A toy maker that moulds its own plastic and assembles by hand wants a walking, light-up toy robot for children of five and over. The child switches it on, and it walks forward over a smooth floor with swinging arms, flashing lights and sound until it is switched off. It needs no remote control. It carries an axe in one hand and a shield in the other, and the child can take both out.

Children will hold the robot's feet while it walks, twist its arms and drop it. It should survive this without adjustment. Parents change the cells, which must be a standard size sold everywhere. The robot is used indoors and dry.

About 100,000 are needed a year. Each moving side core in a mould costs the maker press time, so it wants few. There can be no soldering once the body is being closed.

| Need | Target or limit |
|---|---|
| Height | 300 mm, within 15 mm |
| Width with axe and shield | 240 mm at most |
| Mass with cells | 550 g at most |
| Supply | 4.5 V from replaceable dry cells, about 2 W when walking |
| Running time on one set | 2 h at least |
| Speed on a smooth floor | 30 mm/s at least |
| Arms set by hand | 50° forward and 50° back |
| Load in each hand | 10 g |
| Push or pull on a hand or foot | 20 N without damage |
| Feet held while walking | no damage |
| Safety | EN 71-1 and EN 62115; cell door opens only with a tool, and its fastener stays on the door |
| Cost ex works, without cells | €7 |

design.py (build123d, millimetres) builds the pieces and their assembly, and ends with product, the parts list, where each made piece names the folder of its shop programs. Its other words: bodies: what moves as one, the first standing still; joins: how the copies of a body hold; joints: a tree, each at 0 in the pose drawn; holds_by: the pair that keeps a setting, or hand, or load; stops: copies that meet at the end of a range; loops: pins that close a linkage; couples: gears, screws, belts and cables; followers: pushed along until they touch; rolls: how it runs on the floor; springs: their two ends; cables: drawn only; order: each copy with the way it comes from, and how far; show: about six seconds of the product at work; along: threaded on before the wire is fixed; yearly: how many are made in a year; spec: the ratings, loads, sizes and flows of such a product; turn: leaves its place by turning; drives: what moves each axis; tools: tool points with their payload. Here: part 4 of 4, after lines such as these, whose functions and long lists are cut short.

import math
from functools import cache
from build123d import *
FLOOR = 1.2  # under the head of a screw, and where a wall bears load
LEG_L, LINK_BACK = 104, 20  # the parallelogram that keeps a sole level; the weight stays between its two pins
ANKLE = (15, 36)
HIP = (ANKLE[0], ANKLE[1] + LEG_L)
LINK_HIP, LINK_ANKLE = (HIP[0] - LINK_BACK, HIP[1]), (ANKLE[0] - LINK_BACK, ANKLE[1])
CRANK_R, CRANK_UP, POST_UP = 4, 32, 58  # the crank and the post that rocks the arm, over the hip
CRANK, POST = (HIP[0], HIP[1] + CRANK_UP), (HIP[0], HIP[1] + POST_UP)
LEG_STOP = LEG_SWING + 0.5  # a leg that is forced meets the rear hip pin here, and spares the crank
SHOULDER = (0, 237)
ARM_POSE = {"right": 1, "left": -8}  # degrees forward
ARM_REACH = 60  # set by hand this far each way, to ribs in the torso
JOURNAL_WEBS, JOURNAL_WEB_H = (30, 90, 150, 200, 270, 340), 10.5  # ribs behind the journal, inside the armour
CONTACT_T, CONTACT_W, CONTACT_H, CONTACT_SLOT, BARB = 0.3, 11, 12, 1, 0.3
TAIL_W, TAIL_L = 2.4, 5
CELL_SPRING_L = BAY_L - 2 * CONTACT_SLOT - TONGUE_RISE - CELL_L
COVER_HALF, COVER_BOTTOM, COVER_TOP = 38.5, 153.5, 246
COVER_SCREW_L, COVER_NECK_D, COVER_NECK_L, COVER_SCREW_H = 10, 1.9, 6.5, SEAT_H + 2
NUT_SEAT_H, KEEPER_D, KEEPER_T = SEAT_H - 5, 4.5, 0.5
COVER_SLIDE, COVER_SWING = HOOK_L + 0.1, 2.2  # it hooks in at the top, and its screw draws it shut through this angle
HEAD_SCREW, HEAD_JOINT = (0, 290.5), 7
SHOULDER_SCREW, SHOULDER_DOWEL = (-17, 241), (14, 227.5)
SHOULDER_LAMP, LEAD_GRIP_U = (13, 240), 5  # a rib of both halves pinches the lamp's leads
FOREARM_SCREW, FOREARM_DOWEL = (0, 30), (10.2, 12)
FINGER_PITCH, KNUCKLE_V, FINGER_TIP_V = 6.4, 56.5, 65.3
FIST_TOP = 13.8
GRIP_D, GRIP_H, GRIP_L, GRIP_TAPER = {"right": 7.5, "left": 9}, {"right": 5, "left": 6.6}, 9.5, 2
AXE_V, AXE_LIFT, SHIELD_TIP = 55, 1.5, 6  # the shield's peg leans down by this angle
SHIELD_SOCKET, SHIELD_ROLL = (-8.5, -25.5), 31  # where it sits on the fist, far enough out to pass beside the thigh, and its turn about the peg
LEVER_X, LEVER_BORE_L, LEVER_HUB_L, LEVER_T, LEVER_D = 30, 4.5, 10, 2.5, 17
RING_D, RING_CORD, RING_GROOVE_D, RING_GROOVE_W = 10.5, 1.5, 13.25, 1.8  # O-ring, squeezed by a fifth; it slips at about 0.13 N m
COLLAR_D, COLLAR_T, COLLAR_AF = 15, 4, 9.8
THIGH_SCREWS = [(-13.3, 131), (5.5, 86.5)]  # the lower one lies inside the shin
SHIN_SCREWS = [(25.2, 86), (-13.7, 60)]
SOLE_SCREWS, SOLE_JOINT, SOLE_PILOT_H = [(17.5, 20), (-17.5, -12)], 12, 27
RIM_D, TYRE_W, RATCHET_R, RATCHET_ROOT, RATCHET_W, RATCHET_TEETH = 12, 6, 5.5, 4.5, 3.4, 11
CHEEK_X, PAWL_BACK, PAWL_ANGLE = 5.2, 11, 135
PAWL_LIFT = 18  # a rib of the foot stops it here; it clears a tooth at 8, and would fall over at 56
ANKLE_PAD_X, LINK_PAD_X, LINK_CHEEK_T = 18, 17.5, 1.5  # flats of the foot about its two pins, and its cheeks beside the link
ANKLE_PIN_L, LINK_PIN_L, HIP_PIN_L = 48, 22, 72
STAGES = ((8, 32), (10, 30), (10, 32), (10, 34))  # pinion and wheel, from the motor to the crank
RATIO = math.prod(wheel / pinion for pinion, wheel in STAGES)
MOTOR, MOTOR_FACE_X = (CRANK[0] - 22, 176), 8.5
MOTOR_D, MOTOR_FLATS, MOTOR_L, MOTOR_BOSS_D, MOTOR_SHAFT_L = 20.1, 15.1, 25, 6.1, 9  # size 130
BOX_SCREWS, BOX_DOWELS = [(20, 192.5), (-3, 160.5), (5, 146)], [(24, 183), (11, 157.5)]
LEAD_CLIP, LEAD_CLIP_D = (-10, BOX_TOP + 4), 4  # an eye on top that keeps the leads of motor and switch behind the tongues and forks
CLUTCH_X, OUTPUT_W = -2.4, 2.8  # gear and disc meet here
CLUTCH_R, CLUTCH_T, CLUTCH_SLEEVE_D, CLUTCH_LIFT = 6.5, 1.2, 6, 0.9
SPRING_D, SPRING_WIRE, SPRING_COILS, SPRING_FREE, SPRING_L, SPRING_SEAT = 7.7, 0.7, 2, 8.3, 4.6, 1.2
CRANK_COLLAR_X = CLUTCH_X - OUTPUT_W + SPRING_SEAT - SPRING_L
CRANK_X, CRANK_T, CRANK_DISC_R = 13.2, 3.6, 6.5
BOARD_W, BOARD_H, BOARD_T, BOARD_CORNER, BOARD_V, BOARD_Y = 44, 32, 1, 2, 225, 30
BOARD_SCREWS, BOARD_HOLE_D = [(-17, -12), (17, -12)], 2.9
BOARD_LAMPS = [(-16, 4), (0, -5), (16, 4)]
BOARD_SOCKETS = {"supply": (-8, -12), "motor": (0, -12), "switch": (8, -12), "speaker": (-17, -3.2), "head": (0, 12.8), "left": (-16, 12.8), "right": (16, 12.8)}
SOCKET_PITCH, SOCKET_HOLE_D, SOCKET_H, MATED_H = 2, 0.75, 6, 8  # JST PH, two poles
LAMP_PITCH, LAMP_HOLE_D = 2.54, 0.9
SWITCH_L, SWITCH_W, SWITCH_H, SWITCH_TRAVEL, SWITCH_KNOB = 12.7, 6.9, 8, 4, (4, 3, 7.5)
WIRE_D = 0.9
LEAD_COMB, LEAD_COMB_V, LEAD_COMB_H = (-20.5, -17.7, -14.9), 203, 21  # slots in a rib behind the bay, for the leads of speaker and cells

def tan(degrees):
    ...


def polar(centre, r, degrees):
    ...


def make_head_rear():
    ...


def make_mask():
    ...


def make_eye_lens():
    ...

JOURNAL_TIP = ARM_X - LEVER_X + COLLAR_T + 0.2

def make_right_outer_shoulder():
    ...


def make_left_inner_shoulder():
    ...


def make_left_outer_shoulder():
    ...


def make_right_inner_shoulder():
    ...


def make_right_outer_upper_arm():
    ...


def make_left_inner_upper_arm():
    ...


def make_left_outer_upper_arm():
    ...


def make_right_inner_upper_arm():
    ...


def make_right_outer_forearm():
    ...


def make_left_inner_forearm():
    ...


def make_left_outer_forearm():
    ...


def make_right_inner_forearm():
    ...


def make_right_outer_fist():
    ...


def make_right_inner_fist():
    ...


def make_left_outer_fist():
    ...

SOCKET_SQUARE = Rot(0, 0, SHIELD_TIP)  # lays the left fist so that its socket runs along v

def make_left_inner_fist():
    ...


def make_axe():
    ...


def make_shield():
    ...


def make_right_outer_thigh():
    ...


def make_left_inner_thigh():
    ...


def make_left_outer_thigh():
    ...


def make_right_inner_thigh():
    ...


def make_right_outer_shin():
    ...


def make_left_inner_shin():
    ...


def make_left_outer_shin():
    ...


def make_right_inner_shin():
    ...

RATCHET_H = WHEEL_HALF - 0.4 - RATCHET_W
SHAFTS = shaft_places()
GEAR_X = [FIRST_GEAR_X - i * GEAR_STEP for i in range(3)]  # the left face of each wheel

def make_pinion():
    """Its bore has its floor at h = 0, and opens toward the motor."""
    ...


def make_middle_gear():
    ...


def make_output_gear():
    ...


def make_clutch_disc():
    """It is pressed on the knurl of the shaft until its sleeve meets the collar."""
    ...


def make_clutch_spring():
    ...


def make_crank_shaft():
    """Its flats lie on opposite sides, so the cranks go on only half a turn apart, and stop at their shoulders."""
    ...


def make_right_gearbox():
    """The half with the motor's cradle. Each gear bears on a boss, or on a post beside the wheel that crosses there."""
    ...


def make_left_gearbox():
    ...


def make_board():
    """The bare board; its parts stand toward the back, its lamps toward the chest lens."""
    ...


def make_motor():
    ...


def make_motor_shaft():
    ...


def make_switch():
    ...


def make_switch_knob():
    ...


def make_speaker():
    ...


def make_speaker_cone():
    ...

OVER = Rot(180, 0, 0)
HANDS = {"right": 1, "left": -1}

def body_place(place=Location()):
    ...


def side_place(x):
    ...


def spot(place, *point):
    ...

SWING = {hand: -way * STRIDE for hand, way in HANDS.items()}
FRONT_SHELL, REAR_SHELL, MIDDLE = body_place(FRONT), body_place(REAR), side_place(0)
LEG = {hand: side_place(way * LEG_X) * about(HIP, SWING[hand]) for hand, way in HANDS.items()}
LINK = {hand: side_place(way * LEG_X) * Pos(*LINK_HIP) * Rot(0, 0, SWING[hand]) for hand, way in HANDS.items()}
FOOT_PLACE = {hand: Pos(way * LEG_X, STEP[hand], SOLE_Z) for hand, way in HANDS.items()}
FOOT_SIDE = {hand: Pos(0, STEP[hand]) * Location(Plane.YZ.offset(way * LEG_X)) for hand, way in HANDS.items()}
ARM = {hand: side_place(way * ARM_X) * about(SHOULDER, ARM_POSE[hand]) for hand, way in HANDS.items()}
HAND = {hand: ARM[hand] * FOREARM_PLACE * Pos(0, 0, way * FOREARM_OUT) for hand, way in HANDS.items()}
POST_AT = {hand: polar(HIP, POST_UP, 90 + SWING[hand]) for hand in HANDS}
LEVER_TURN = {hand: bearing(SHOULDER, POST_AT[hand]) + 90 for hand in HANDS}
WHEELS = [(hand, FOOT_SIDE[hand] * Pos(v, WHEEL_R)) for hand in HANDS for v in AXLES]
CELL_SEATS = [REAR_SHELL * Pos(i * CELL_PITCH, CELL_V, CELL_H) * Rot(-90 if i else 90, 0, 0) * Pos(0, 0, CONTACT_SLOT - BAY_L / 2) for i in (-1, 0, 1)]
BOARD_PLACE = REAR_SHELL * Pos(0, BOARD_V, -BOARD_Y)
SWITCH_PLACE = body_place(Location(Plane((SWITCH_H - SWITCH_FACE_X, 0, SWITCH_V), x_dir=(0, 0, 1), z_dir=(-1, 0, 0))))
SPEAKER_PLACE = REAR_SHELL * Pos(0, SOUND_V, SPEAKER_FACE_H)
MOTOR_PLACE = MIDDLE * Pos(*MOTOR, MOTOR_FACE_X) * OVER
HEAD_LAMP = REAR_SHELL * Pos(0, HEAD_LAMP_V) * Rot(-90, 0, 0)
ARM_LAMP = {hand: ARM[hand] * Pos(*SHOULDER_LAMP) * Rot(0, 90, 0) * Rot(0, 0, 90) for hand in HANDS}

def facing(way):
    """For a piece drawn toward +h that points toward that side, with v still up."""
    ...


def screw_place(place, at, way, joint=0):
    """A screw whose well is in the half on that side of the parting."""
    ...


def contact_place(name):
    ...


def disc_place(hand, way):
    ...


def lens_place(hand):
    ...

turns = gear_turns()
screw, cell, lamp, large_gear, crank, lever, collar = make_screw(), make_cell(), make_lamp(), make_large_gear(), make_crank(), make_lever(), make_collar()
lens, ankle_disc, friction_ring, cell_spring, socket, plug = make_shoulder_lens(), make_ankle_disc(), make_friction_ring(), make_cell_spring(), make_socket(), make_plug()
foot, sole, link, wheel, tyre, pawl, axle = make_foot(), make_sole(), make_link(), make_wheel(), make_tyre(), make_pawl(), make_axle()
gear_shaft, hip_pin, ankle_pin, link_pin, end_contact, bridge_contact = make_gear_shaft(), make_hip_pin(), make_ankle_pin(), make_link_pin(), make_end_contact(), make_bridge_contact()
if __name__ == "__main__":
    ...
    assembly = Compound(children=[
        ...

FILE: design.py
        REAR_SHELL * make_head_rear(),  # Head rear-1
        FRONT_SHELL * make_mask(),  # Face mask-1
        FRONT_SHELL * make_eye_lens(),  # Eye lens-1
        screw_place(REAR_SHELL, HEAD_SCREW, 1, -HEAD_JOINT) * screw,  # Head screw-1
        HEAD_LAMP * lamp,  # Head lamp-1
        *[seat * Pos(0, 0, CELL_SPRING_L) * cell for seat in CELL_SEATS],  # Cell
        *[seat * cell_spring for seat in CELL_SEATS],  # Cell spring
        *[contact_place(name) * end_contact for name in ("plus", "minus")],  # End contact
        *[contact_place(name) * bridge_contact for name in ("upper", "lower")],  # Bridge contact
        BOARD_PLACE * make_board(),  # Board-1
        *[BOARD_PLACE * Pos(*at, BOARD_T) * screw for at in BOARD_SCREWS],  # Board screw
        *[BOARD_PLACE * Pos(*at) * OVER * lamp for at in BOARD_LAMPS],  # Chest lamp
        *[BOARD_PLACE * Pos(*at, BOARD_T) * socket for at in BOARD_SOCKETS.values()],  # Socket
        *[BOARD_PLACE * Pos(*at, BOARD_T) * plug for at in BOARD_SOCKETS.values()],  # Plug
        SWITCH_PLACE * make_switch(),  # Switch-1
        SWITCH_PLACE * Pos(SWITCH_TRAVEL / 2) * make_switch_knob(),  # Switch knob-1
        SPEAKER_PLACE * make_speaker(),  # Speaker-1
        SPEAKER_PLACE * make_speaker_cone(),  # Speaker cone-1
        MIDDLE * make_right_gearbox(),  # Right gearbox half-1
        MIDDLE * make_left_gearbox(),  # Left gearbox half-1
        *[screw_place(MIDDLE, at, -1) * screw for at in BOX_SCREWS],  # Gearbox screw
        MOTOR_PLACE * make_motor(),  # Motor-1
        MOTOR_PLACE * make_motor_shaft(),  # Motor shaft-1
        MIDDLE * Pos(*MOTOR, MOTOR_FACE_X - MOTOR_SHAFT_L) * Rot(0, 0, turns[0]) * OVER * make_pinion(),  # Pinion-1
        *[MIDDLE * Pos(*SHAFTS[i], GEAR_X[i - 1]) * Rot(0, 0, turns[i]) * large_gear for i in (1, 3)],  # Large gear
        MIDDLE * Pos(*SHAFTS[2], GEAR_X[1]) * Rot(0, 0, turns[2]) * make_middle_gear(),  # Middle gear-1
        *[MIDDLE * Pos(*at) * gear_shaft for at in SHAFTS[1:4]],  # Gear shaft
        MIDDLE * Pos(*CRANK, CLUTCH_X) * make_output_gear(),  # Output gear-1
        MIDDLE * Pos(*CRANK, CLUTCH_X) * make_clutch_disc(),  # Clutch disc-1
        MIDDLE * Pos(*CRANK, CRANK_COLLAR_X) * make_clutch_spring(),  # Clutch spring-1
        MIDDLE * Pos(*CRANK) * make_crank_shaft(),  # Crank shaft-1
        *[MIDDLE * Pos(*CRANK, way * CRANK_X) * facing(way) * crank for way in HANDS.values()],  # Crank
        *[MIDDLE * Pos(*at) * hip_pin for at in (HIP, LINK_HIP)],  # Hip pin
        LEG["right"] * make_right_outer_thigh(),  # Right outer thigh-1
        LEG["right"] * make_right_inner_thigh(),  # Right inner thigh-1
        LEG["left"] * make_left_outer_thigh(),  # Left outer thigh-1
        LEG["left"] * make_left_inner_thigh(),  # Left inner thigh-1
        *[screw_place(LEG[hand], at, way) * screw for hand, way in HANDS.items() for at in THIGH_SCREWS],  # Thigh screw
        LEG["right"] * make_right_outer_shin(),  # Right outer shin-1
        LEG["right"] * make_right_inner_shin(),  # Right inner shin-1
        LEG["left"] * make_left_outer_shin(),  # Left outer shin-1
        LEG["left"] * make_left_inner_shin(),  # Left inner shin-1
        *[screw_place(LEG[hand], at, -way) * screw for hand, way in HANDS.items() for at in SHIN_SCREWS],  # Shin screw
        *[disc_place(hand, way) * ankle_disc for hand in HANDS for way in (1, -1)],  # Ankle disc
        *[LINK[hand] * link for hand in HANDS],  # Link
        *[FOOT_PLACE[hand] * foot for hand in HANDS],  # Foot
        *[FOOT_PLACE[hand] * sole for hand in HANDS],  # Sole
        *[FOOT_PLACE[hand] * Pos(*at, SOLE_JOINT - FLOOR) * OVER * screw for hand in HANDS for at in SOLE_SCREWS],  # Sole screw
        *[FOOT_SIDE[hand] * Pos(*ANKLE) * ankle_pin for hand in HANDS],  # Ankle pin
        *[FOOT_SIDE[hand] * Pos(*LINK_ANKLE, LINK_PAD_X - LINK_PIN_L / 2) * link_pin for hand in HANDS],  # Link pin
        *[place * wheel for _, place in WHEELS],  # Wheel
        *[place * Pos(0, 0, RATCHET_H - TYRE_W) * tyre for _, place in WHEELS],  # Tyre
        *[place * axle for _, place in WHEELS],  # Axle
        *[place * Pos(-PAWL_BACK) * pawl for _, place in WHEELS],  # Pawl
        ARM["right"] * make_right_outer_shoulder(),  # Right outer shoulder-1
        ARM["right"] * make_right_inner_shoulder(),  # Right inner shoulder-1
        ARM["left"] * make_left_outer_shoulder(),  # Left outer shoulder-1
        ARM["left"] * make_left_inner_shoulder(),  # Left inner shoulder-1
        *[screw_place(ARM[hand], SHOULDER_SCREW, -way) * screw for hand, way in HANDS.items()],  # Shoulder screw
        *[lens_place(hand) * lens for hand in HANDS],  # Shoulder lens
        *[ARM_LAMP[hand] * lamp for hand in HANDS],  # Shoulder lamp
        ARM["right"] * make_right_outer_upper_arm(),  # Right outer upper arm-1
        ARM["right"] * make_right_inner_upper_arm(),  # Right inner upper arm-1
        ARM["left"] * make_left_outer_upper_arm(),  # Left outer upper arm-1
        ARM["left"] * make_left_inner_upper_arm(),  # Left inner upper arm-1
        HAND["right"] * make_right_outer_forearm(),  # Right outer forearm-1
        HAND["right"] * make_right_inner_forearm(),  # Right inner forearm-1
        HAND["left"] * make_left_outer_forearm(),  # Left outer forearm-1
        HAND["left"] * make_left_inner_forearm(),  # Left inner forearm-1
        *[screw_place(HAND[hand], FOREARM_SCREW, -way) * screw for hand, way in HANDS.items()],  # Forearm screw
        HAND["right"] * make_right_outer_fist(),  # Right outer fist-1
        HAND["right"] * make_right_inner_fist(),  # Right inner fist-1
        HAND["left"] * make_left_outer_fist(),  # Left outer fist-1
        HAND["left"] * SOCKET_SQUARE.inverse() * make_left_inner_fist(),  # Left inner fist-1
        HAND["right"] * Pos(-FIST_TOP - AXE_LIFT, AXE_V, -GRIP_H["right"]) * Rot(0, 0, 90) * make_axe(),  # Axe-1
        HAND["left"] * Pos(0, FINGER_TIP_V, GRIP_H["left"]) * Rot(0, 0, -SHIELD_TIP) * Location(Plane((0, 0, 0), x_dir=(0, 0, -1), z_dir=(0, 1, 0))) * Rot(0, 0, -SHIELD_ROLL) * Pos(-SHIELD_SOCKET[0], -SHIELD_SOCKET[1]) * make_shield(),  # Shield-1
        *[side_place(way * LEVER_X) * Pos(*SHOULDER) * Rot(0, 0, LEVER_TURN[hand]) * facing(way) * lever for hand, way in HANDS.items()],  # Arm lever
        *[side_place(way * (LEVER_X + RING_GROOVE_W / 2)) * Pos(*SHOULDER) * friction_ring for way in HANDS.values()],  # Friction ring
        *[side_place(way * (LEVER_X - COLLAR_T - 0.2)) * Pos(*SHOULDER) * Rot(0, 0, ARM_POSE[hand]) * facing(way) * collar for hand, way in HANDS.items()],  # Collar
    ])


# ---- Product ----
X, Y, Z, LEFT, BACKWARD = [1, 0, 0], [0, 1, 0], [0, 0, 1], [-1, 0, 0], [0, -1, 0]
ORANGE, BLACK, WHITE, SILVER, BLUE = "#f7a009 plastic", "black plastic", "white plastic", "silver paint", "translucent blue plastic"
HALVES = ("inner", "outer")


def times(way, vector):
    return [way * c for c in vector]


def aim(place, *way):
    return [round(c, 4) for c in (place * Pos(*way)).position - place.position]


def made(material, finish, *names, **facts):
    return {name: {"folder": name.lower().replace(" ", "_"), "material": material, "finish": finish, **facts} for name in names}


def bought(what, names, **facts):
    return {name: {"bought": what, **facts} for name in names}


def handed(*limbs):
    return [f"{hand.title()} {half} {limb}" for limb in limbs for hand in HANDS for half in HALVES]


def copies(name, count):
    return [f"{name}-{i + 1}" for i in range(count)]


def own(hand, name):
    return own_two(hand, name, 1)[0]


def own_two(hand, name, count=2):
    return copies(name, 2 * count)[count:] if hand == "left" else copies(name, count)


def shell(hand, half, limb):
    return f"{hand.title()} {half} {limb}-1"


def hinge(name, on, moves, at, **more):
    return {"name": name, "type": "hinge", "on": on, "moves": moves, "at": at, "axis": X, **more}


def put(what, way=None, travel=30):
    names = [what] if isinstance(what, str) else what
    return {"put": names, "from": way, "travel": travel} if way else {"put": names}


def group(name, *steps):
    return {"group": name, "steps": list(steps)}


def wheel_names(hand):
    return [(f"{hand} {end}", i + (3 if hand == "left" else 1)) for i, end in enumerate(("toe", "heel"))]


def leg_bodies(hand):
    return {f"{hand} leg": [*[shell(hand, half, limb) for half in HALVES for limb in ("thigh", "shin")], *[c for name in ("Thigh screw", "Shin screw", "Ankle disc") for c in own_two(hand, name)]],
            f"{hand} link": [own(hand, "Link")],
            f"{hand} foot": [*[own(hand, name) for name in ("Foot", "Sole", "Ankle pin", "Link pin")], *own_two(hand, "Sole screw"), *own_two(hand, "Axle")],
            **{f"{name} wheel": [f"Wheel-{i}", f"Tyre-{i}"] for name, i in wheel_names(hand)},
            **{f"{name} pawl": [f"Pawl-{i}"] for name, i in wheel_names(hand)}}


def arm_bodies(hand):
    small = ("Shoulder screw", "Shoulder lens", "Shoulder lamp", "Forearm screw", "Collar")
    return {f"{hand} lever": [own(hand, "Arm lever"), own(hand, "Friction ring")],
            f"{hand} arm": [*[shell(hand, half, limb) for half in HALVES for limb in ("shoulder", "upper arm", "forearm", "fist")], *[own(hand, name) for name in small], "Axe-1" if hand == "right" else "Shield-1"]}


def limb_joins(hand):
    return [[own(hand, "Link pin"), own(hand, "Foot"), "press"], [own(hand, "Crank"), "Crank shaft-1", "press"],
            *[[shell(hand, "outer", limb), shell(hand, "inner", limb), "glue"] for limb in ("upper arm", "fist")],
            *[[own(hand, name), shell(hand, "inner", "shoulder"), "glue"] for name in ("Collar", "Shoulder lens", "Shoulder lamp")],
            *[[wheel, shell(hand, half, "shin"), "glue"] for wheel, half in zip(own_two(hand, "Ankle disc"), HALVES[::-HANDS[hand]])],
            *[[f"Tyre-{i}", f"Wheel-{i}", "press"] for _, i in wheel_names(hand)]]


def arm_stops(hand):
    """Each end of an arm's range, with what meets there."""
    # The ends are fixed to the body, but are counted from the lever as it stands in mid-stride
    return [(way * ARM_REACH - ARM_POSE[hand], [own(hand, "Collar"), f"Torso {half}-1"]) for way, half in ((-1, "rear"), (1, "front"))]


def leg_sweep(hand):
    return [round(way * LEG_STOP - SWING[hand], 2) for way in (-1, 1)]


def limb_joints(hand):
    sweep = leg_sweep(hand)
    joints = [hinge(f"{hand} hip", "torso", f"{hand} leg", spot(LEG[hand], *HIP), range=sweep),
              hinge(f"{hand} ankle", f"{hand} leg", f"{hand} foot", spot(LEG[hand], *ANKLE), range=times(-1, sweep[::-1])),
              hinge(f"{hand} link", "torso", f"{hand} link", spot(LINK[hand]), range=sweep),
              hinge(f"{hand} shoulder", "torso", f"{hand} lever", spot(ARM[hand], *SHOULDER)),
              hinge(f"{hand} arm", f"{hand} lever", f"{hand} arm", spot(ARM[hand], *SHOULDER), range=[end for end, _ in arm_stops(hand)], holds_by=[own(hand, "Friction ring"), shell(hand, "inner", "shoulder")])]
    for name, i in wheel_names(hand):
        place = WHEELS[i - 1][1]
        joints += [hinge(f"{name} wheel", f"{hand} foot", f"{name} wheel", spot(place)), hinge(f"{name} pawl", f"{hand} foot", f"{name} pawl", spot(place, -PAWL_BACK, 0), range=[-2, PAWL_LIFT])]
    return joints


def limb_loops(hand):
    lever = MIDDLE * Pos(*SHOULDER) * Rot(0, 0, LEVER_TURN[hand])
    return [{"between": [f"{hand} leg", "crank"], "type": "slot", "at": spot(MIDDLE, CRANK[0] + HANDS[hand] * CRANK_R, CRANK[1], HANDS[hand] * (CRANK_X + CRANK_T + 1.5)), "axis": X, "along": aim(LEG[hand], 0, 1, 0)},
            {"between": [f"{hand} link", f"{hand} foot"], "at": spot(LINK[hand], 0, -LEG_L), "axis": X},
            {"between": [f"{hand} lever", f"{hand} leg"], "type": "slot", "at": spot(MIDDLE, *POST_AT[hand], HANDS[hand] * (LEVER_X + LEVER_T / 2)), "axis": X, "along": aim(lever, 0, 1, 0)}]


def wheel_steps(name, i):
    lifted = {"at": spot(WHEELS[i - 1][1], -PAWL_BACK, 0), "axis": X, "angle": 14}
    return [group(f"{name} wheel", put(f"Wheel-{i}"), put(f"Tyre-{i}", LEFT, 12), put(f"Axle-{i}", X, 18)), put(f"@{name} wheel", Z, 20), {**put(f"Pawl-{i}", Z, 20), "turn": lifted}]


def leg_steps(hand):
    out, inward = times(HANDS[hand], X), times(-HANDS[hand], X)
    wheels = [step for name, i in wheel_names(hand) for step in wheel_steps(name, i)]
    discs = [put(name, times(way, X), 12) for name, way in zip(own_two(hand, "Ankle disc"), (1, -1))]
    linked = group(f"{hand} foot", put(own(hand, "Foot")), put(own(hand, "Link"), aim(LINK[hand], 0, 1, 0), 35), put(own(hand, "Link pin"), X, 30))
    return group(f"{hand} leg", put(own(hand, "Sole")), *wheels, linked, put(f"@{hand} foot", Z, 20), put(own_two(hand, "Sole screw"), times(-1, Z), 22), put(own(hand, "Ankle pin"), out, 56),
                 put(shell(hand, "inner", "thigh"), inward, 40), put(shell(hand, "outer", "thigh"), out), put(own_two(hand, "Thigh screw"), out, 25),
                 put(shell(hand, "inner", "shin"), inward, 35), put(shell(hand, "outer", "shin"), out, 35), put(own_two(hand, "Shin screw"), inward, 30), *discs)


def arm_steps(hand):
    out, inward = times(HANDS[hand], X), times(-HANDS[hand], X)
    return group(f"{hand} arm", put(shell(hand, "inner", "upper arm")), put(shell(hand, "outer", "upper arm"), out, 15), put(shell(hand, "inner", "forearm"), inward, 20),
                 group(f"{hand} fist", put(shell(hand, "inner", "fist")), put(shell(hand, "outer", "fist"), out, 15)), put(f"@{hand} fist", out, 20),
                 put(shell(hand, "outer", "forearm"), out, 20), put(own(hand, "Forearm screw"), inward, 25), put(shell(hand, "inner", "shoulder"), inward, 22),
                 put(own(hand, "Shoulder lamp"), out, 10), put(shell(hand, "outer", "shoulder"), out, 20), put(own(hand, "Shoulder screw"), inward, 30),
                 put(own(hand, "Shoulder lens"), aim(lens_place(hand), 0, 0, 1), 15), put(own(hand, "Arm lever"), inward, 16), put(own(hand, "Friction ring"), inward, 8), put(own(hand, "Collar"), inward, 6))


def arm_into_chest(hand):
    """The fork is slid over the post of the leg, and then the journal is swung into its bearings."""
    (y, z), lean = POST_AT[hand], LEVER_TURN[hand]
    centre = z - y * tan(lean - 2)
    swing = round(math.degrees(math.asin(8 / (SHOULDER[1] - centre))), 1)
    along_fork = [0, *[round(c, 2) for c in polar((0, 0), 8, 90 + lean + swing)]]
    return {"put": [f"@{hand} arm"], "turn": {"at": spot(MIDDLE, SHOULDER[0], centre), "axis": X, "angle": swing}, "path": [along_fork, [0, -45, 0]]}


def sprung_contact_steps(i):
    return [group(f"contact {i + 1}", put(CONTACT_COPIES[i + 1]), put(f"Cell spring-{i + 1}", aim(CELL_SEATS[i], 0, 0, 1), 6)), put(f"@contact {i + 1}", BACKWARD, 20)]


def wire(colour, *points):
    """A lead through (body, point) pairs; at each it heads from the point before to the point after."""
    at = [Vector(point) for _, point in points]
    ways = [(at[min(i + 1, len(at) - 1)] - at[max(i - 1, 0)]).normalized() for i in range(len(at))]
    return {"d": WIRE_D, "finish": f"{colour} plastic", "through": [[body, point, [round(c, 3) for c in way]] for (body, point), way in zip(points, ways)]}


def inside(*points):
    return [("torso", spot(body_place(), *point)) for point in points]


def from_plug(lead, side):
    u, v = BOARD_SOCKETS[lead]
    return [("torso", spot(BOARD_PLACE, u + side * SOCKET_PITCH / 2, v, BOARD_T + MATED_H + h)) for h in (0, 3)]


def through_eye(way, side):
    """The motor's leads lie at the top of the gearbox's eye and run to the right, the switch's below them to the left."""
    return inside(*[(way * x, LEAD_CLIP[0] - 0.8 * way * side, LEAD_CLIP[1] + 0.8 * way) for x in (-2.5, 2.5)])


def over_comb(slot):
    """Down from a bight of slack, which lets the back be plugged in 50 mm off, and through the comb."""
    x = LEAD_COMB[slot]
    return inside((x, 5, 214), (x, -4, 220), (x, -7, 236), (x, -14, 244), (x, -LEAD_COMB_H, 236), (x, -LEAD_COMB_H, LEAD_COMB_V + 4), (x, -LEAD_COMB_H, LEAD_COMB_V - 3))

def leads():
    plus, minus = ([("torso", spot(contact_place(name), 0, v, CONTACT_T / 2)) for v in (-TAIL_L - 3, 0.5 - TAIL_L)] for name in ("plus", "minus"))
    cables = [wire("red", *from_plug("supply", -1), *inside((-8, 7, 219), (-7, 3, 235), (-5, -4, 242), (-1, -10, 235), (2, -12, 220), (8, -13, 214), (14, -13, 228)), *plus),
              wire("black", *from_plug("supply", 1), *over_comb(2), *inside((-15, -16.5, 189)), *minus)]
    for side, colour in ((1, "red"), (-1, "black")):
        s = side * LAMP_PITCH / 2
        tag = [("torso", spot(MOTOR_PLACE, -6.6 * side, v, -MOTOR_L - 2.5)) for v in (-5, -0.8)]
        pole = [("torso", spot(SWITCH_PLACE, 2.35 * (1 + side), 0, h)) for h in (-6, -3)]
        cables += [wire(colour, *from_plug("motor", side), *inside((s - 4, 8, 210), (s - 8, -3, 206)), *through_eye(1, -side), *inside((20, -10 + s, 203), (33, MOTOR[0] - 4 * side, 192)), *tag),
                   wire("red", *from_plug("switch", side), *inside((9 + s, 8, 209), (8 + s, -3, 204)), *through_eye(-1, -side), *inside((-14, -10 - s, 202), (-21.5 - s, -6, 192 + s)), *pole),
                   wire(colour, *from_plug("head", side), *inside((s, 8, 241), (s, 0, 248), (s, 0, 255)), ("torso", spot(HEAD_LAMP, s, 0, -3))),
                   wire("white", *from_plug("speaker", side), *over_comb((side + 1) // 2), *inside((-20 + s, -21, 181 + s), (-14, -27, 175 + s)), *[("torso", spot(SPEAKER_PLACE, u, 9 + s, h)) for u, h in ((1.4 * side - 3, -5.5), (1.4 * side, -3.8))])]
        for hand, way in HANDS.items():
            journal = [(f"{hand} arm", spot(ARM[hand], SHOULDER[0], SHOULDER[1] + s, -way * h)) for h in (JOURNAL_TIP - 2, JOURNAL_WEB_H)]
            lamp_end = [(f"{hand} arm", spot(ARM_LAMP[hand], s, 0, h)) for h in (LEAD_GRIP_U - SHOULDER_LAMP[0] - 2, LEAD_GRIP_U - SHOULDER_LAMP[0] + 2, -3)]
            cables.append(wire(colour, *from_plug(hand, side), *inside((way * 15 + s, 9, SHOULDER[1] + s), (way * 21, 1, SHOULDER[1] + s)), *journal, *lamp_end))
    return cables


GEARS = [("rotor", "Pinion-1"), ("first gear", "Large gear-1"), ("second gear", "Middle gear-1"), ("third gear", "Large gear-2"), ("crank", "Output gear-1")]
GLUED_TO_CHEST = ["Chest lens-1", "Right chest trim-1", "Left chest trim-1", "Right chest insert-1", "Left chest insert-1", "Belt plate-1"]
CONTACT_COPIES = copies("End contact", 2) + copies("Bridge contact", 2)
SOCKETS, PLUGS = copies("Socket", len(BOARD_SOCKETS)), dict(zip(BOARD_SOCKETS, copies("Plug", len(BOARD_SOCKETS))))
MOTOR_RPM, MOTOR_RATED, GEARING_EFFICIENCY = 6200, 0.7e-3, 0.9**4  # on the 4.1 V that reach the motor; N m
CLUTCH_SLIP = 0.1  # N m

product = {
    "name": "Walking light-up toy robot",
    "yearly": 100000,
    "pieces": {
        **made("ABS", ORANGE, "Torso front", "Torso rear", "Battery cover", "Head front", "Head rear", "Axe", "Shield", *handed("shoulder", "forearm", "shin")),
        **made("ABS", BLACK, "Ankle disc", "Foot", "Sole", "Link", *handed("upper arm", "thigh")),
        **made("ABS", SILVER, "Face mask", "Right chest trim", "Left chest trim", "Belt plate", *handed("fist")),
        **made("ABS", "#16246e plastic", "Right chest insert", "Left chest insert"),
        **made("ABS", WHITE, "Right gearbox half", "Left gearbox half", "Collar"),
        **made("SAN", BLUE, "Chest lens", "Eye lens", "Shoulder lens"),
        **made("acetal (POM)", WHITE, "Pinion", "Large gear", "Middle gear", "Output gear", "Clutch disc", "Crank", "Arm lever", "Wheel", "Pawl"),
        **made("TPE", "black rubber", "Tyre"),
        **made("cold-heading steel C10C", "steel", "Gear shaft", "Crank shaft", "Ankle pin", "Link pin", "Axle"),
        **made("cold-heading steel 23MnB4", "steel", "Hip pin"),
        **made("spring steel", "steel", "Clutch spring"),
        **made("spring steel", "nickel", "Cell spring", "End contact", "Bridge contact"),
        **made("FR4", "green plastic", "Board"),
        **bought("TAPPING 2.6x8", [f"{place} screw" for place in ("Torso", "Head", "Board", "Gearbox", "Thigh", "Shin", "Sole", "Shoulder", "Forearm")]),
        **bought("captive pan head screw M2.5 x 10, cross recess, neck 1.9 x 6.5", ["Cover screw"], finish="zinc steel", material="steel", grams=0.5,
                 threads=[{"male": True, "d": 2.5, "pitch": 0.45, "from": [0, 0, -COVER_NECK_L], "to": [0, 0, -COVER_SCREW_L]}]),
        **bought("ISO4032 M2.5", ["Cover nut"]),
        **bought(f"ORING {RING_D}x{RING_CORD}", ["Friction ring"]),
        **bought(f"DIN6799 {COVER_NECK_D}", ["Screw keeper"]),
        **bought("board socket JST B2B-PH-K, 2 poles, 2 A", ["Socket"], finish=WHITE, material="PA6", grams=0.15),
        **bought("crimp plug JST PHR-2, 2 poles, 2 A", ["Plug"], finish=WHITE, material="PA6", grams=0.1),
        **bought("CELL AA", ["Cell"], grams=23),
        **bought("LED 5 mm, blue, 20 mA", ["Head lamp", "Chest lamp"], finish="clear", material="epoxy", grams=0.3),
        **bought("LED 5 mm, self-flashing red and blue, 20 mA", ["Shoulder lamp"], finish="clear", material="epoxy", grams=0.3),
        **bought("small brushed DC motor 130, 6 V, 12500 rpm, knurled shaft", ["Motor"], finish="zinc steel", material="steel", grams=16.6),
        **bought("small brushed DC motor 130, 6 V, 12500 rpm, knurled shaft", ["Motor shaft"], finish="steel", material="steel", grams=0.3),
        **bought("slide switch SPDT 12.7 x 6.9, 4 mm travel, 7.5 mm lever, 30 V 1 A", ["Switch"], finish="zinc steel", material="steel", grams=1.5),
        **bought("slide switch SPDT 12.7 x 6.9, 4 mm travel, 7.5 mm lever, 30 V 1 A", ["Switch knob"], finish=BLACK, material="PA6", grams=0.3),
        **bought("small loudspeaker 28 x 5, 8 ohm, 0.5 W", ["Speaker"], finish="zinc steel", material="steel", grams=5.3),
        **bought("small loudspeaker 28 x 5, 8 ohm, 0.5 W", ["Speaker cone"], finish=BLACK, material="PET", grams=0.2, flexible=True),
    },
    "bodies": {
        "torso": ["Torso front-1"],
        "switch": ["Switch knob-1"],
        **{body: [gear] for body, gear in GEARS[1:4]},
        "rotor": ["Motor shaft-1", "Pinion-1"],
        # The output gear turns with the crank only until the clutch lets go
        "crank": ["Crank shaft-1", "Clutch disc-1", "Clutch spring-1", *copies("Crank", 2)],
        "clutch": ["Output gear-1"],
        **{body: names for hand in HANDS for body, names in {**leg_bodies(hand), **arm_bodies(hand)}.items()},
    },
    "joins": [
        *[[name, "Torso front-1", "glue"] for name in GLUED_TO_CHEST],
        *[[name, "Head front-1", "glue"] for name in ("Face mask-1", "Eye lens-1", "Head lamp-1")],
        *[[name, "Torso rear-1", "press"] for name in CONTACT_COPIES],
        ["Cover nut-1", "Torso rear-1", "press"],  # a hot tip then melts the rim of its pocket over it
        *[[name, "Board-1", "solder"] for name in copies("Chest lamp", 3) + SOCKETS],
        *[[plug, socket, "press"] for plug, socket in zip(PLUGS.values(), SOCKETS)],
        *[[spring, plate, "solder"] for spring, plate in zip(copies("Cell spring", 3), CONTACT_COPIES[1:])],
        ["Speaker-1", "Torso rear-1", "glue"], ["Motor-1", "Right gearbox half-1", "press"], ["Pinion-1", "Motor shaft-1", "press"], ["Clutch disc-1", "Crank shaft-1", "press"],
        ["Axe-1", shell("right", "inner", "fist"), "press"], ["Shield-1", shell("left", "inner", "fist"), "press"],
        *[join for hand in HANDS for join in limb_joins(hand)],
    ],
    "joints": [
        {"name": "switch", "type": "slide", "on": "torso", "moves": "switch", "at": spot(SWITCH_PLACE, 0, 0, SWITCH_H), "axis": Z, "range": [-SWITCH_TRAVEL, 0], "holds_by": ["Switch-1", "Switch knob-1"]},
        *[hinge(body, "torso", body, spot(MIDDLE, *at)) for (body, _), at in zip(GEARS[::-1], SHAFTS[::-1])],
        {"name": "clutch", "type": "slide", "on": "crank", "moves": "clutch", "at": spot(MIDDLE, *CRANK, CLUTCH_X), "axis": LEFT, "range": [0, CLUTCH_LIFT]},
        *[joint for hand in HANDS for joint in limb_joints(hand)],
    ],
    "springs": [{"copy": "Clutch spring-1", "from": ["crank", spot(MIDDLE, *CRANK, CRANK_COLLAR_X)], "to": ["clutch", spot(MIDDLE, *CRANK, CRANK_COLLAR_X + SPRING_L)]}],
    "stops": [{"joint": "clutch", "at": 0, "between": ["Output gear-1", "Clutch disc-1"]}, {"joint": "clutch", "at": CLUTCH_LIFT, "between": ["Output gear-1", "Left gearbox half-1"]},
              *[{"joint": f"{name} pawl", "at": PAWL_LIFT, "between": [f"Pawl-{i}", own(hand, "Foot")]} for hand in HANDS for name, i in wheel_names(hand)],
              *[{"joint": f"{hand} hip", "at": end, "between": [shell(hand, "inner", "thigh"), "Hip pin-2"]} for hand in HANDS for end in leg_sweep(hand)],
              *[{"joint": f"{hand} arm", "at": end, "between": pair} for hand in HANDS for end, pair in arm_stops(hand)]],
    "loops": [loop for hand in HANDS for loop in limb_loops(hand)],
    "couples": [{"follows": fast[0], "drive": slow[0], "ratio": -wheel / pinion, "between": [fast[1], slow[1]]} for fast, slow, (pinion, wheel) in zip(GEARS, GEARS[1:], STAGES)][::-1],
    "followers": [{"joint": f"{name} pawl", "between": [f"Pawl-{i}", f"Wheel-{i}"], "toward": -1} for hand in HANDS for name, i in wheel_names(hand)],
    "rolls": {"along": Y, "wheels": [[f"{name} wheel", f"Tyre-{i}"] for hand in HANDS for name, i in wheel_names(hand)]},
    "drives": [{"joint": "crank", "by": ["Motor-1", "Motor shaft-1"], "rated": round(MOTOR_RATED * RATIO * GEARING_EFFICIENCY, 3), "peak": CLUTCH_SLIP, "speed": round(6 * MOTOR_RPM / RATIO)}],
    "tools": [{"on": shell(hand, "inner", "fist"), "at": spot(HAND[hand], 0, AXE_V), "payload_kg": 0.01} for hand in HANDS],
    # One rail: 4.5 V from three AA cells in series, 0.45 A walking and 0.85 A with the motor stalled, in 28 AWG wire and plugs of 2 A.
    #   End contacts > plug "supply" > plug "switch" > switch > resettable fuse F1, 0.75 A.
    # Motor, 0.27 A: through its own resettable fuse F2, which holds 0.35 A, half of its stall current, and plug "motor".
    #   Cells that are put in backward meet the motor's diode D7 and trip F2.
    # Speaker, 0.1 A: guard diode D8, sound chip U1 and transistor Q1, by plug "speaker".
    # Lamps, straight off the rail through a resistor each, 15 to 18 mA on new cells and 6 mA at 1.2 V a cell: three on the board,
    #   and one by plug "head" through the neck. One in each shoulder, 17 mA red and 10 mA blue, by plugs "left" and "right" through the journals.
    "cables": leads(),
    "order": [
        group("chest", put("Torso front-1"), *[put(name, Y, 12) for name in GLUED_TO_CHEST],
              group("board", put("Board-1"), put(copies("Chest lamp", 3), Y, 8), put(SOCKETS, BACKWARD, 6)), put("@board", BACKWARD, 45), put(copies("Board screw", 2), BACKWARD, 40),
              put(["Switch-1", "Switch knob-1"], BACKWARD, 12)),
        put("@chest"),
        group("works", put("Right gearbox half-1"), group("motor", put(["Motor-1", "Motor shaft-1"]), put("Pinion-1", LEFT, 10)), put("@motor", X, 22),
              put(copies("Hip pin", 2), LEFT, 40), put(copies("Gear shaft", 3), LEFT, 15), *[put(gear, LEFT, 22) for _, gear in GEARS[1:4]],
              group("clutch", put("Crank shaft-1"), *[put(name, X, 30) for name in ("Clutch spring-1", "Output gear-1", "Clutch disc-1")]), put("@clutch", LEFT, 35),
              put("Left gearbox half-1", LEFT, 40), put(copies("Gearbox screw", 3), LEFT, 22), put("Crank-1", X, 6), put("Crank-2", LEFT, 6),
              *[step for hand, way in HANDS.items() for step in (leg_steps(hand), put(f"@{hand} leg", times(way, X), 40))]),
        put("@works", BACKWARD, 130),
        *[step for hand in HANDS for step in (arm_steps(hand), arm_into_chest(hand))],
        group("head", put("Head front-1"), put("Face mask-1", Y, 15), put("Eye lens-1", BACKWARD, 25), put("Head lamp-1", BACKWARD, 8), put("Head rear-1", BACKWARD, 15), put("Head screw-1", BACKWARD, 35)),
        put("@head", BACKWARD, 35),
        group("back", put("Torso rear-1"), put(CONTACT_COPIES[0], BACKWARD, 20), *[step for i in range(3) for step in sprung_contact_steps(i)], put("Cover nut-1", Y, 40), put(["Speaker-1", "Speaker cone-1"], Y, 40)),
        put(list(PLUGS.values()), BACKWARD, 12),
        put("@back", BACKWARD, 50), put(copies("Torso screw", 4), BACKWARD, 65), put(copies("Cell", 3), BACKWARD, 20),
        group("cover", put("Battery cover-1"), put("Cover screw-1", BACKWARD, 15), put("Screw keeper-1", times(-1, Z), 16)),
        {"put": ["@cover"], "turn": {"at": spot(REAR_SHELL, 0, COVER_TOP, NUT_SEAT_H - 0.5), "axis": LEFT, "angle": COVER_SWING}, "path": [[0, 0, -COVER_SLIDE], [0, -20, 0]]},
        put("Axe-1", aim(HAND["right"], -1, 0, 0), 14), put("Shield-1", aim(HAND["left"], tan(SHIELD_TIP), 1, 0), 18),
    ],
    "show": [{"move": {"switch": -SWITCH_TRAVEL}, "seconds": 0.2}, {"move": {"right arm": 45, "left arm": 30}, "seconds": 0.8}, {"move": {"switch": 0}, "seconds": 0.2}, {"light": True, "seconds": 0.3},
             {"move": {"crank": 4 * 360, "roll": round(4 * 4 * LEG_L * CRANK_R / CRANK_UP)}, "seconds": round(4 * 60 * RATIO / MOTOR_RPM, 1), "steady": True}, {"move": {"right arm": 0, "left arm": 0}, "seconds": 0.6}],
    "spec": {"grams": 430, "size": [None, None, 300], "volts": 4.5, "watts": 2},
}
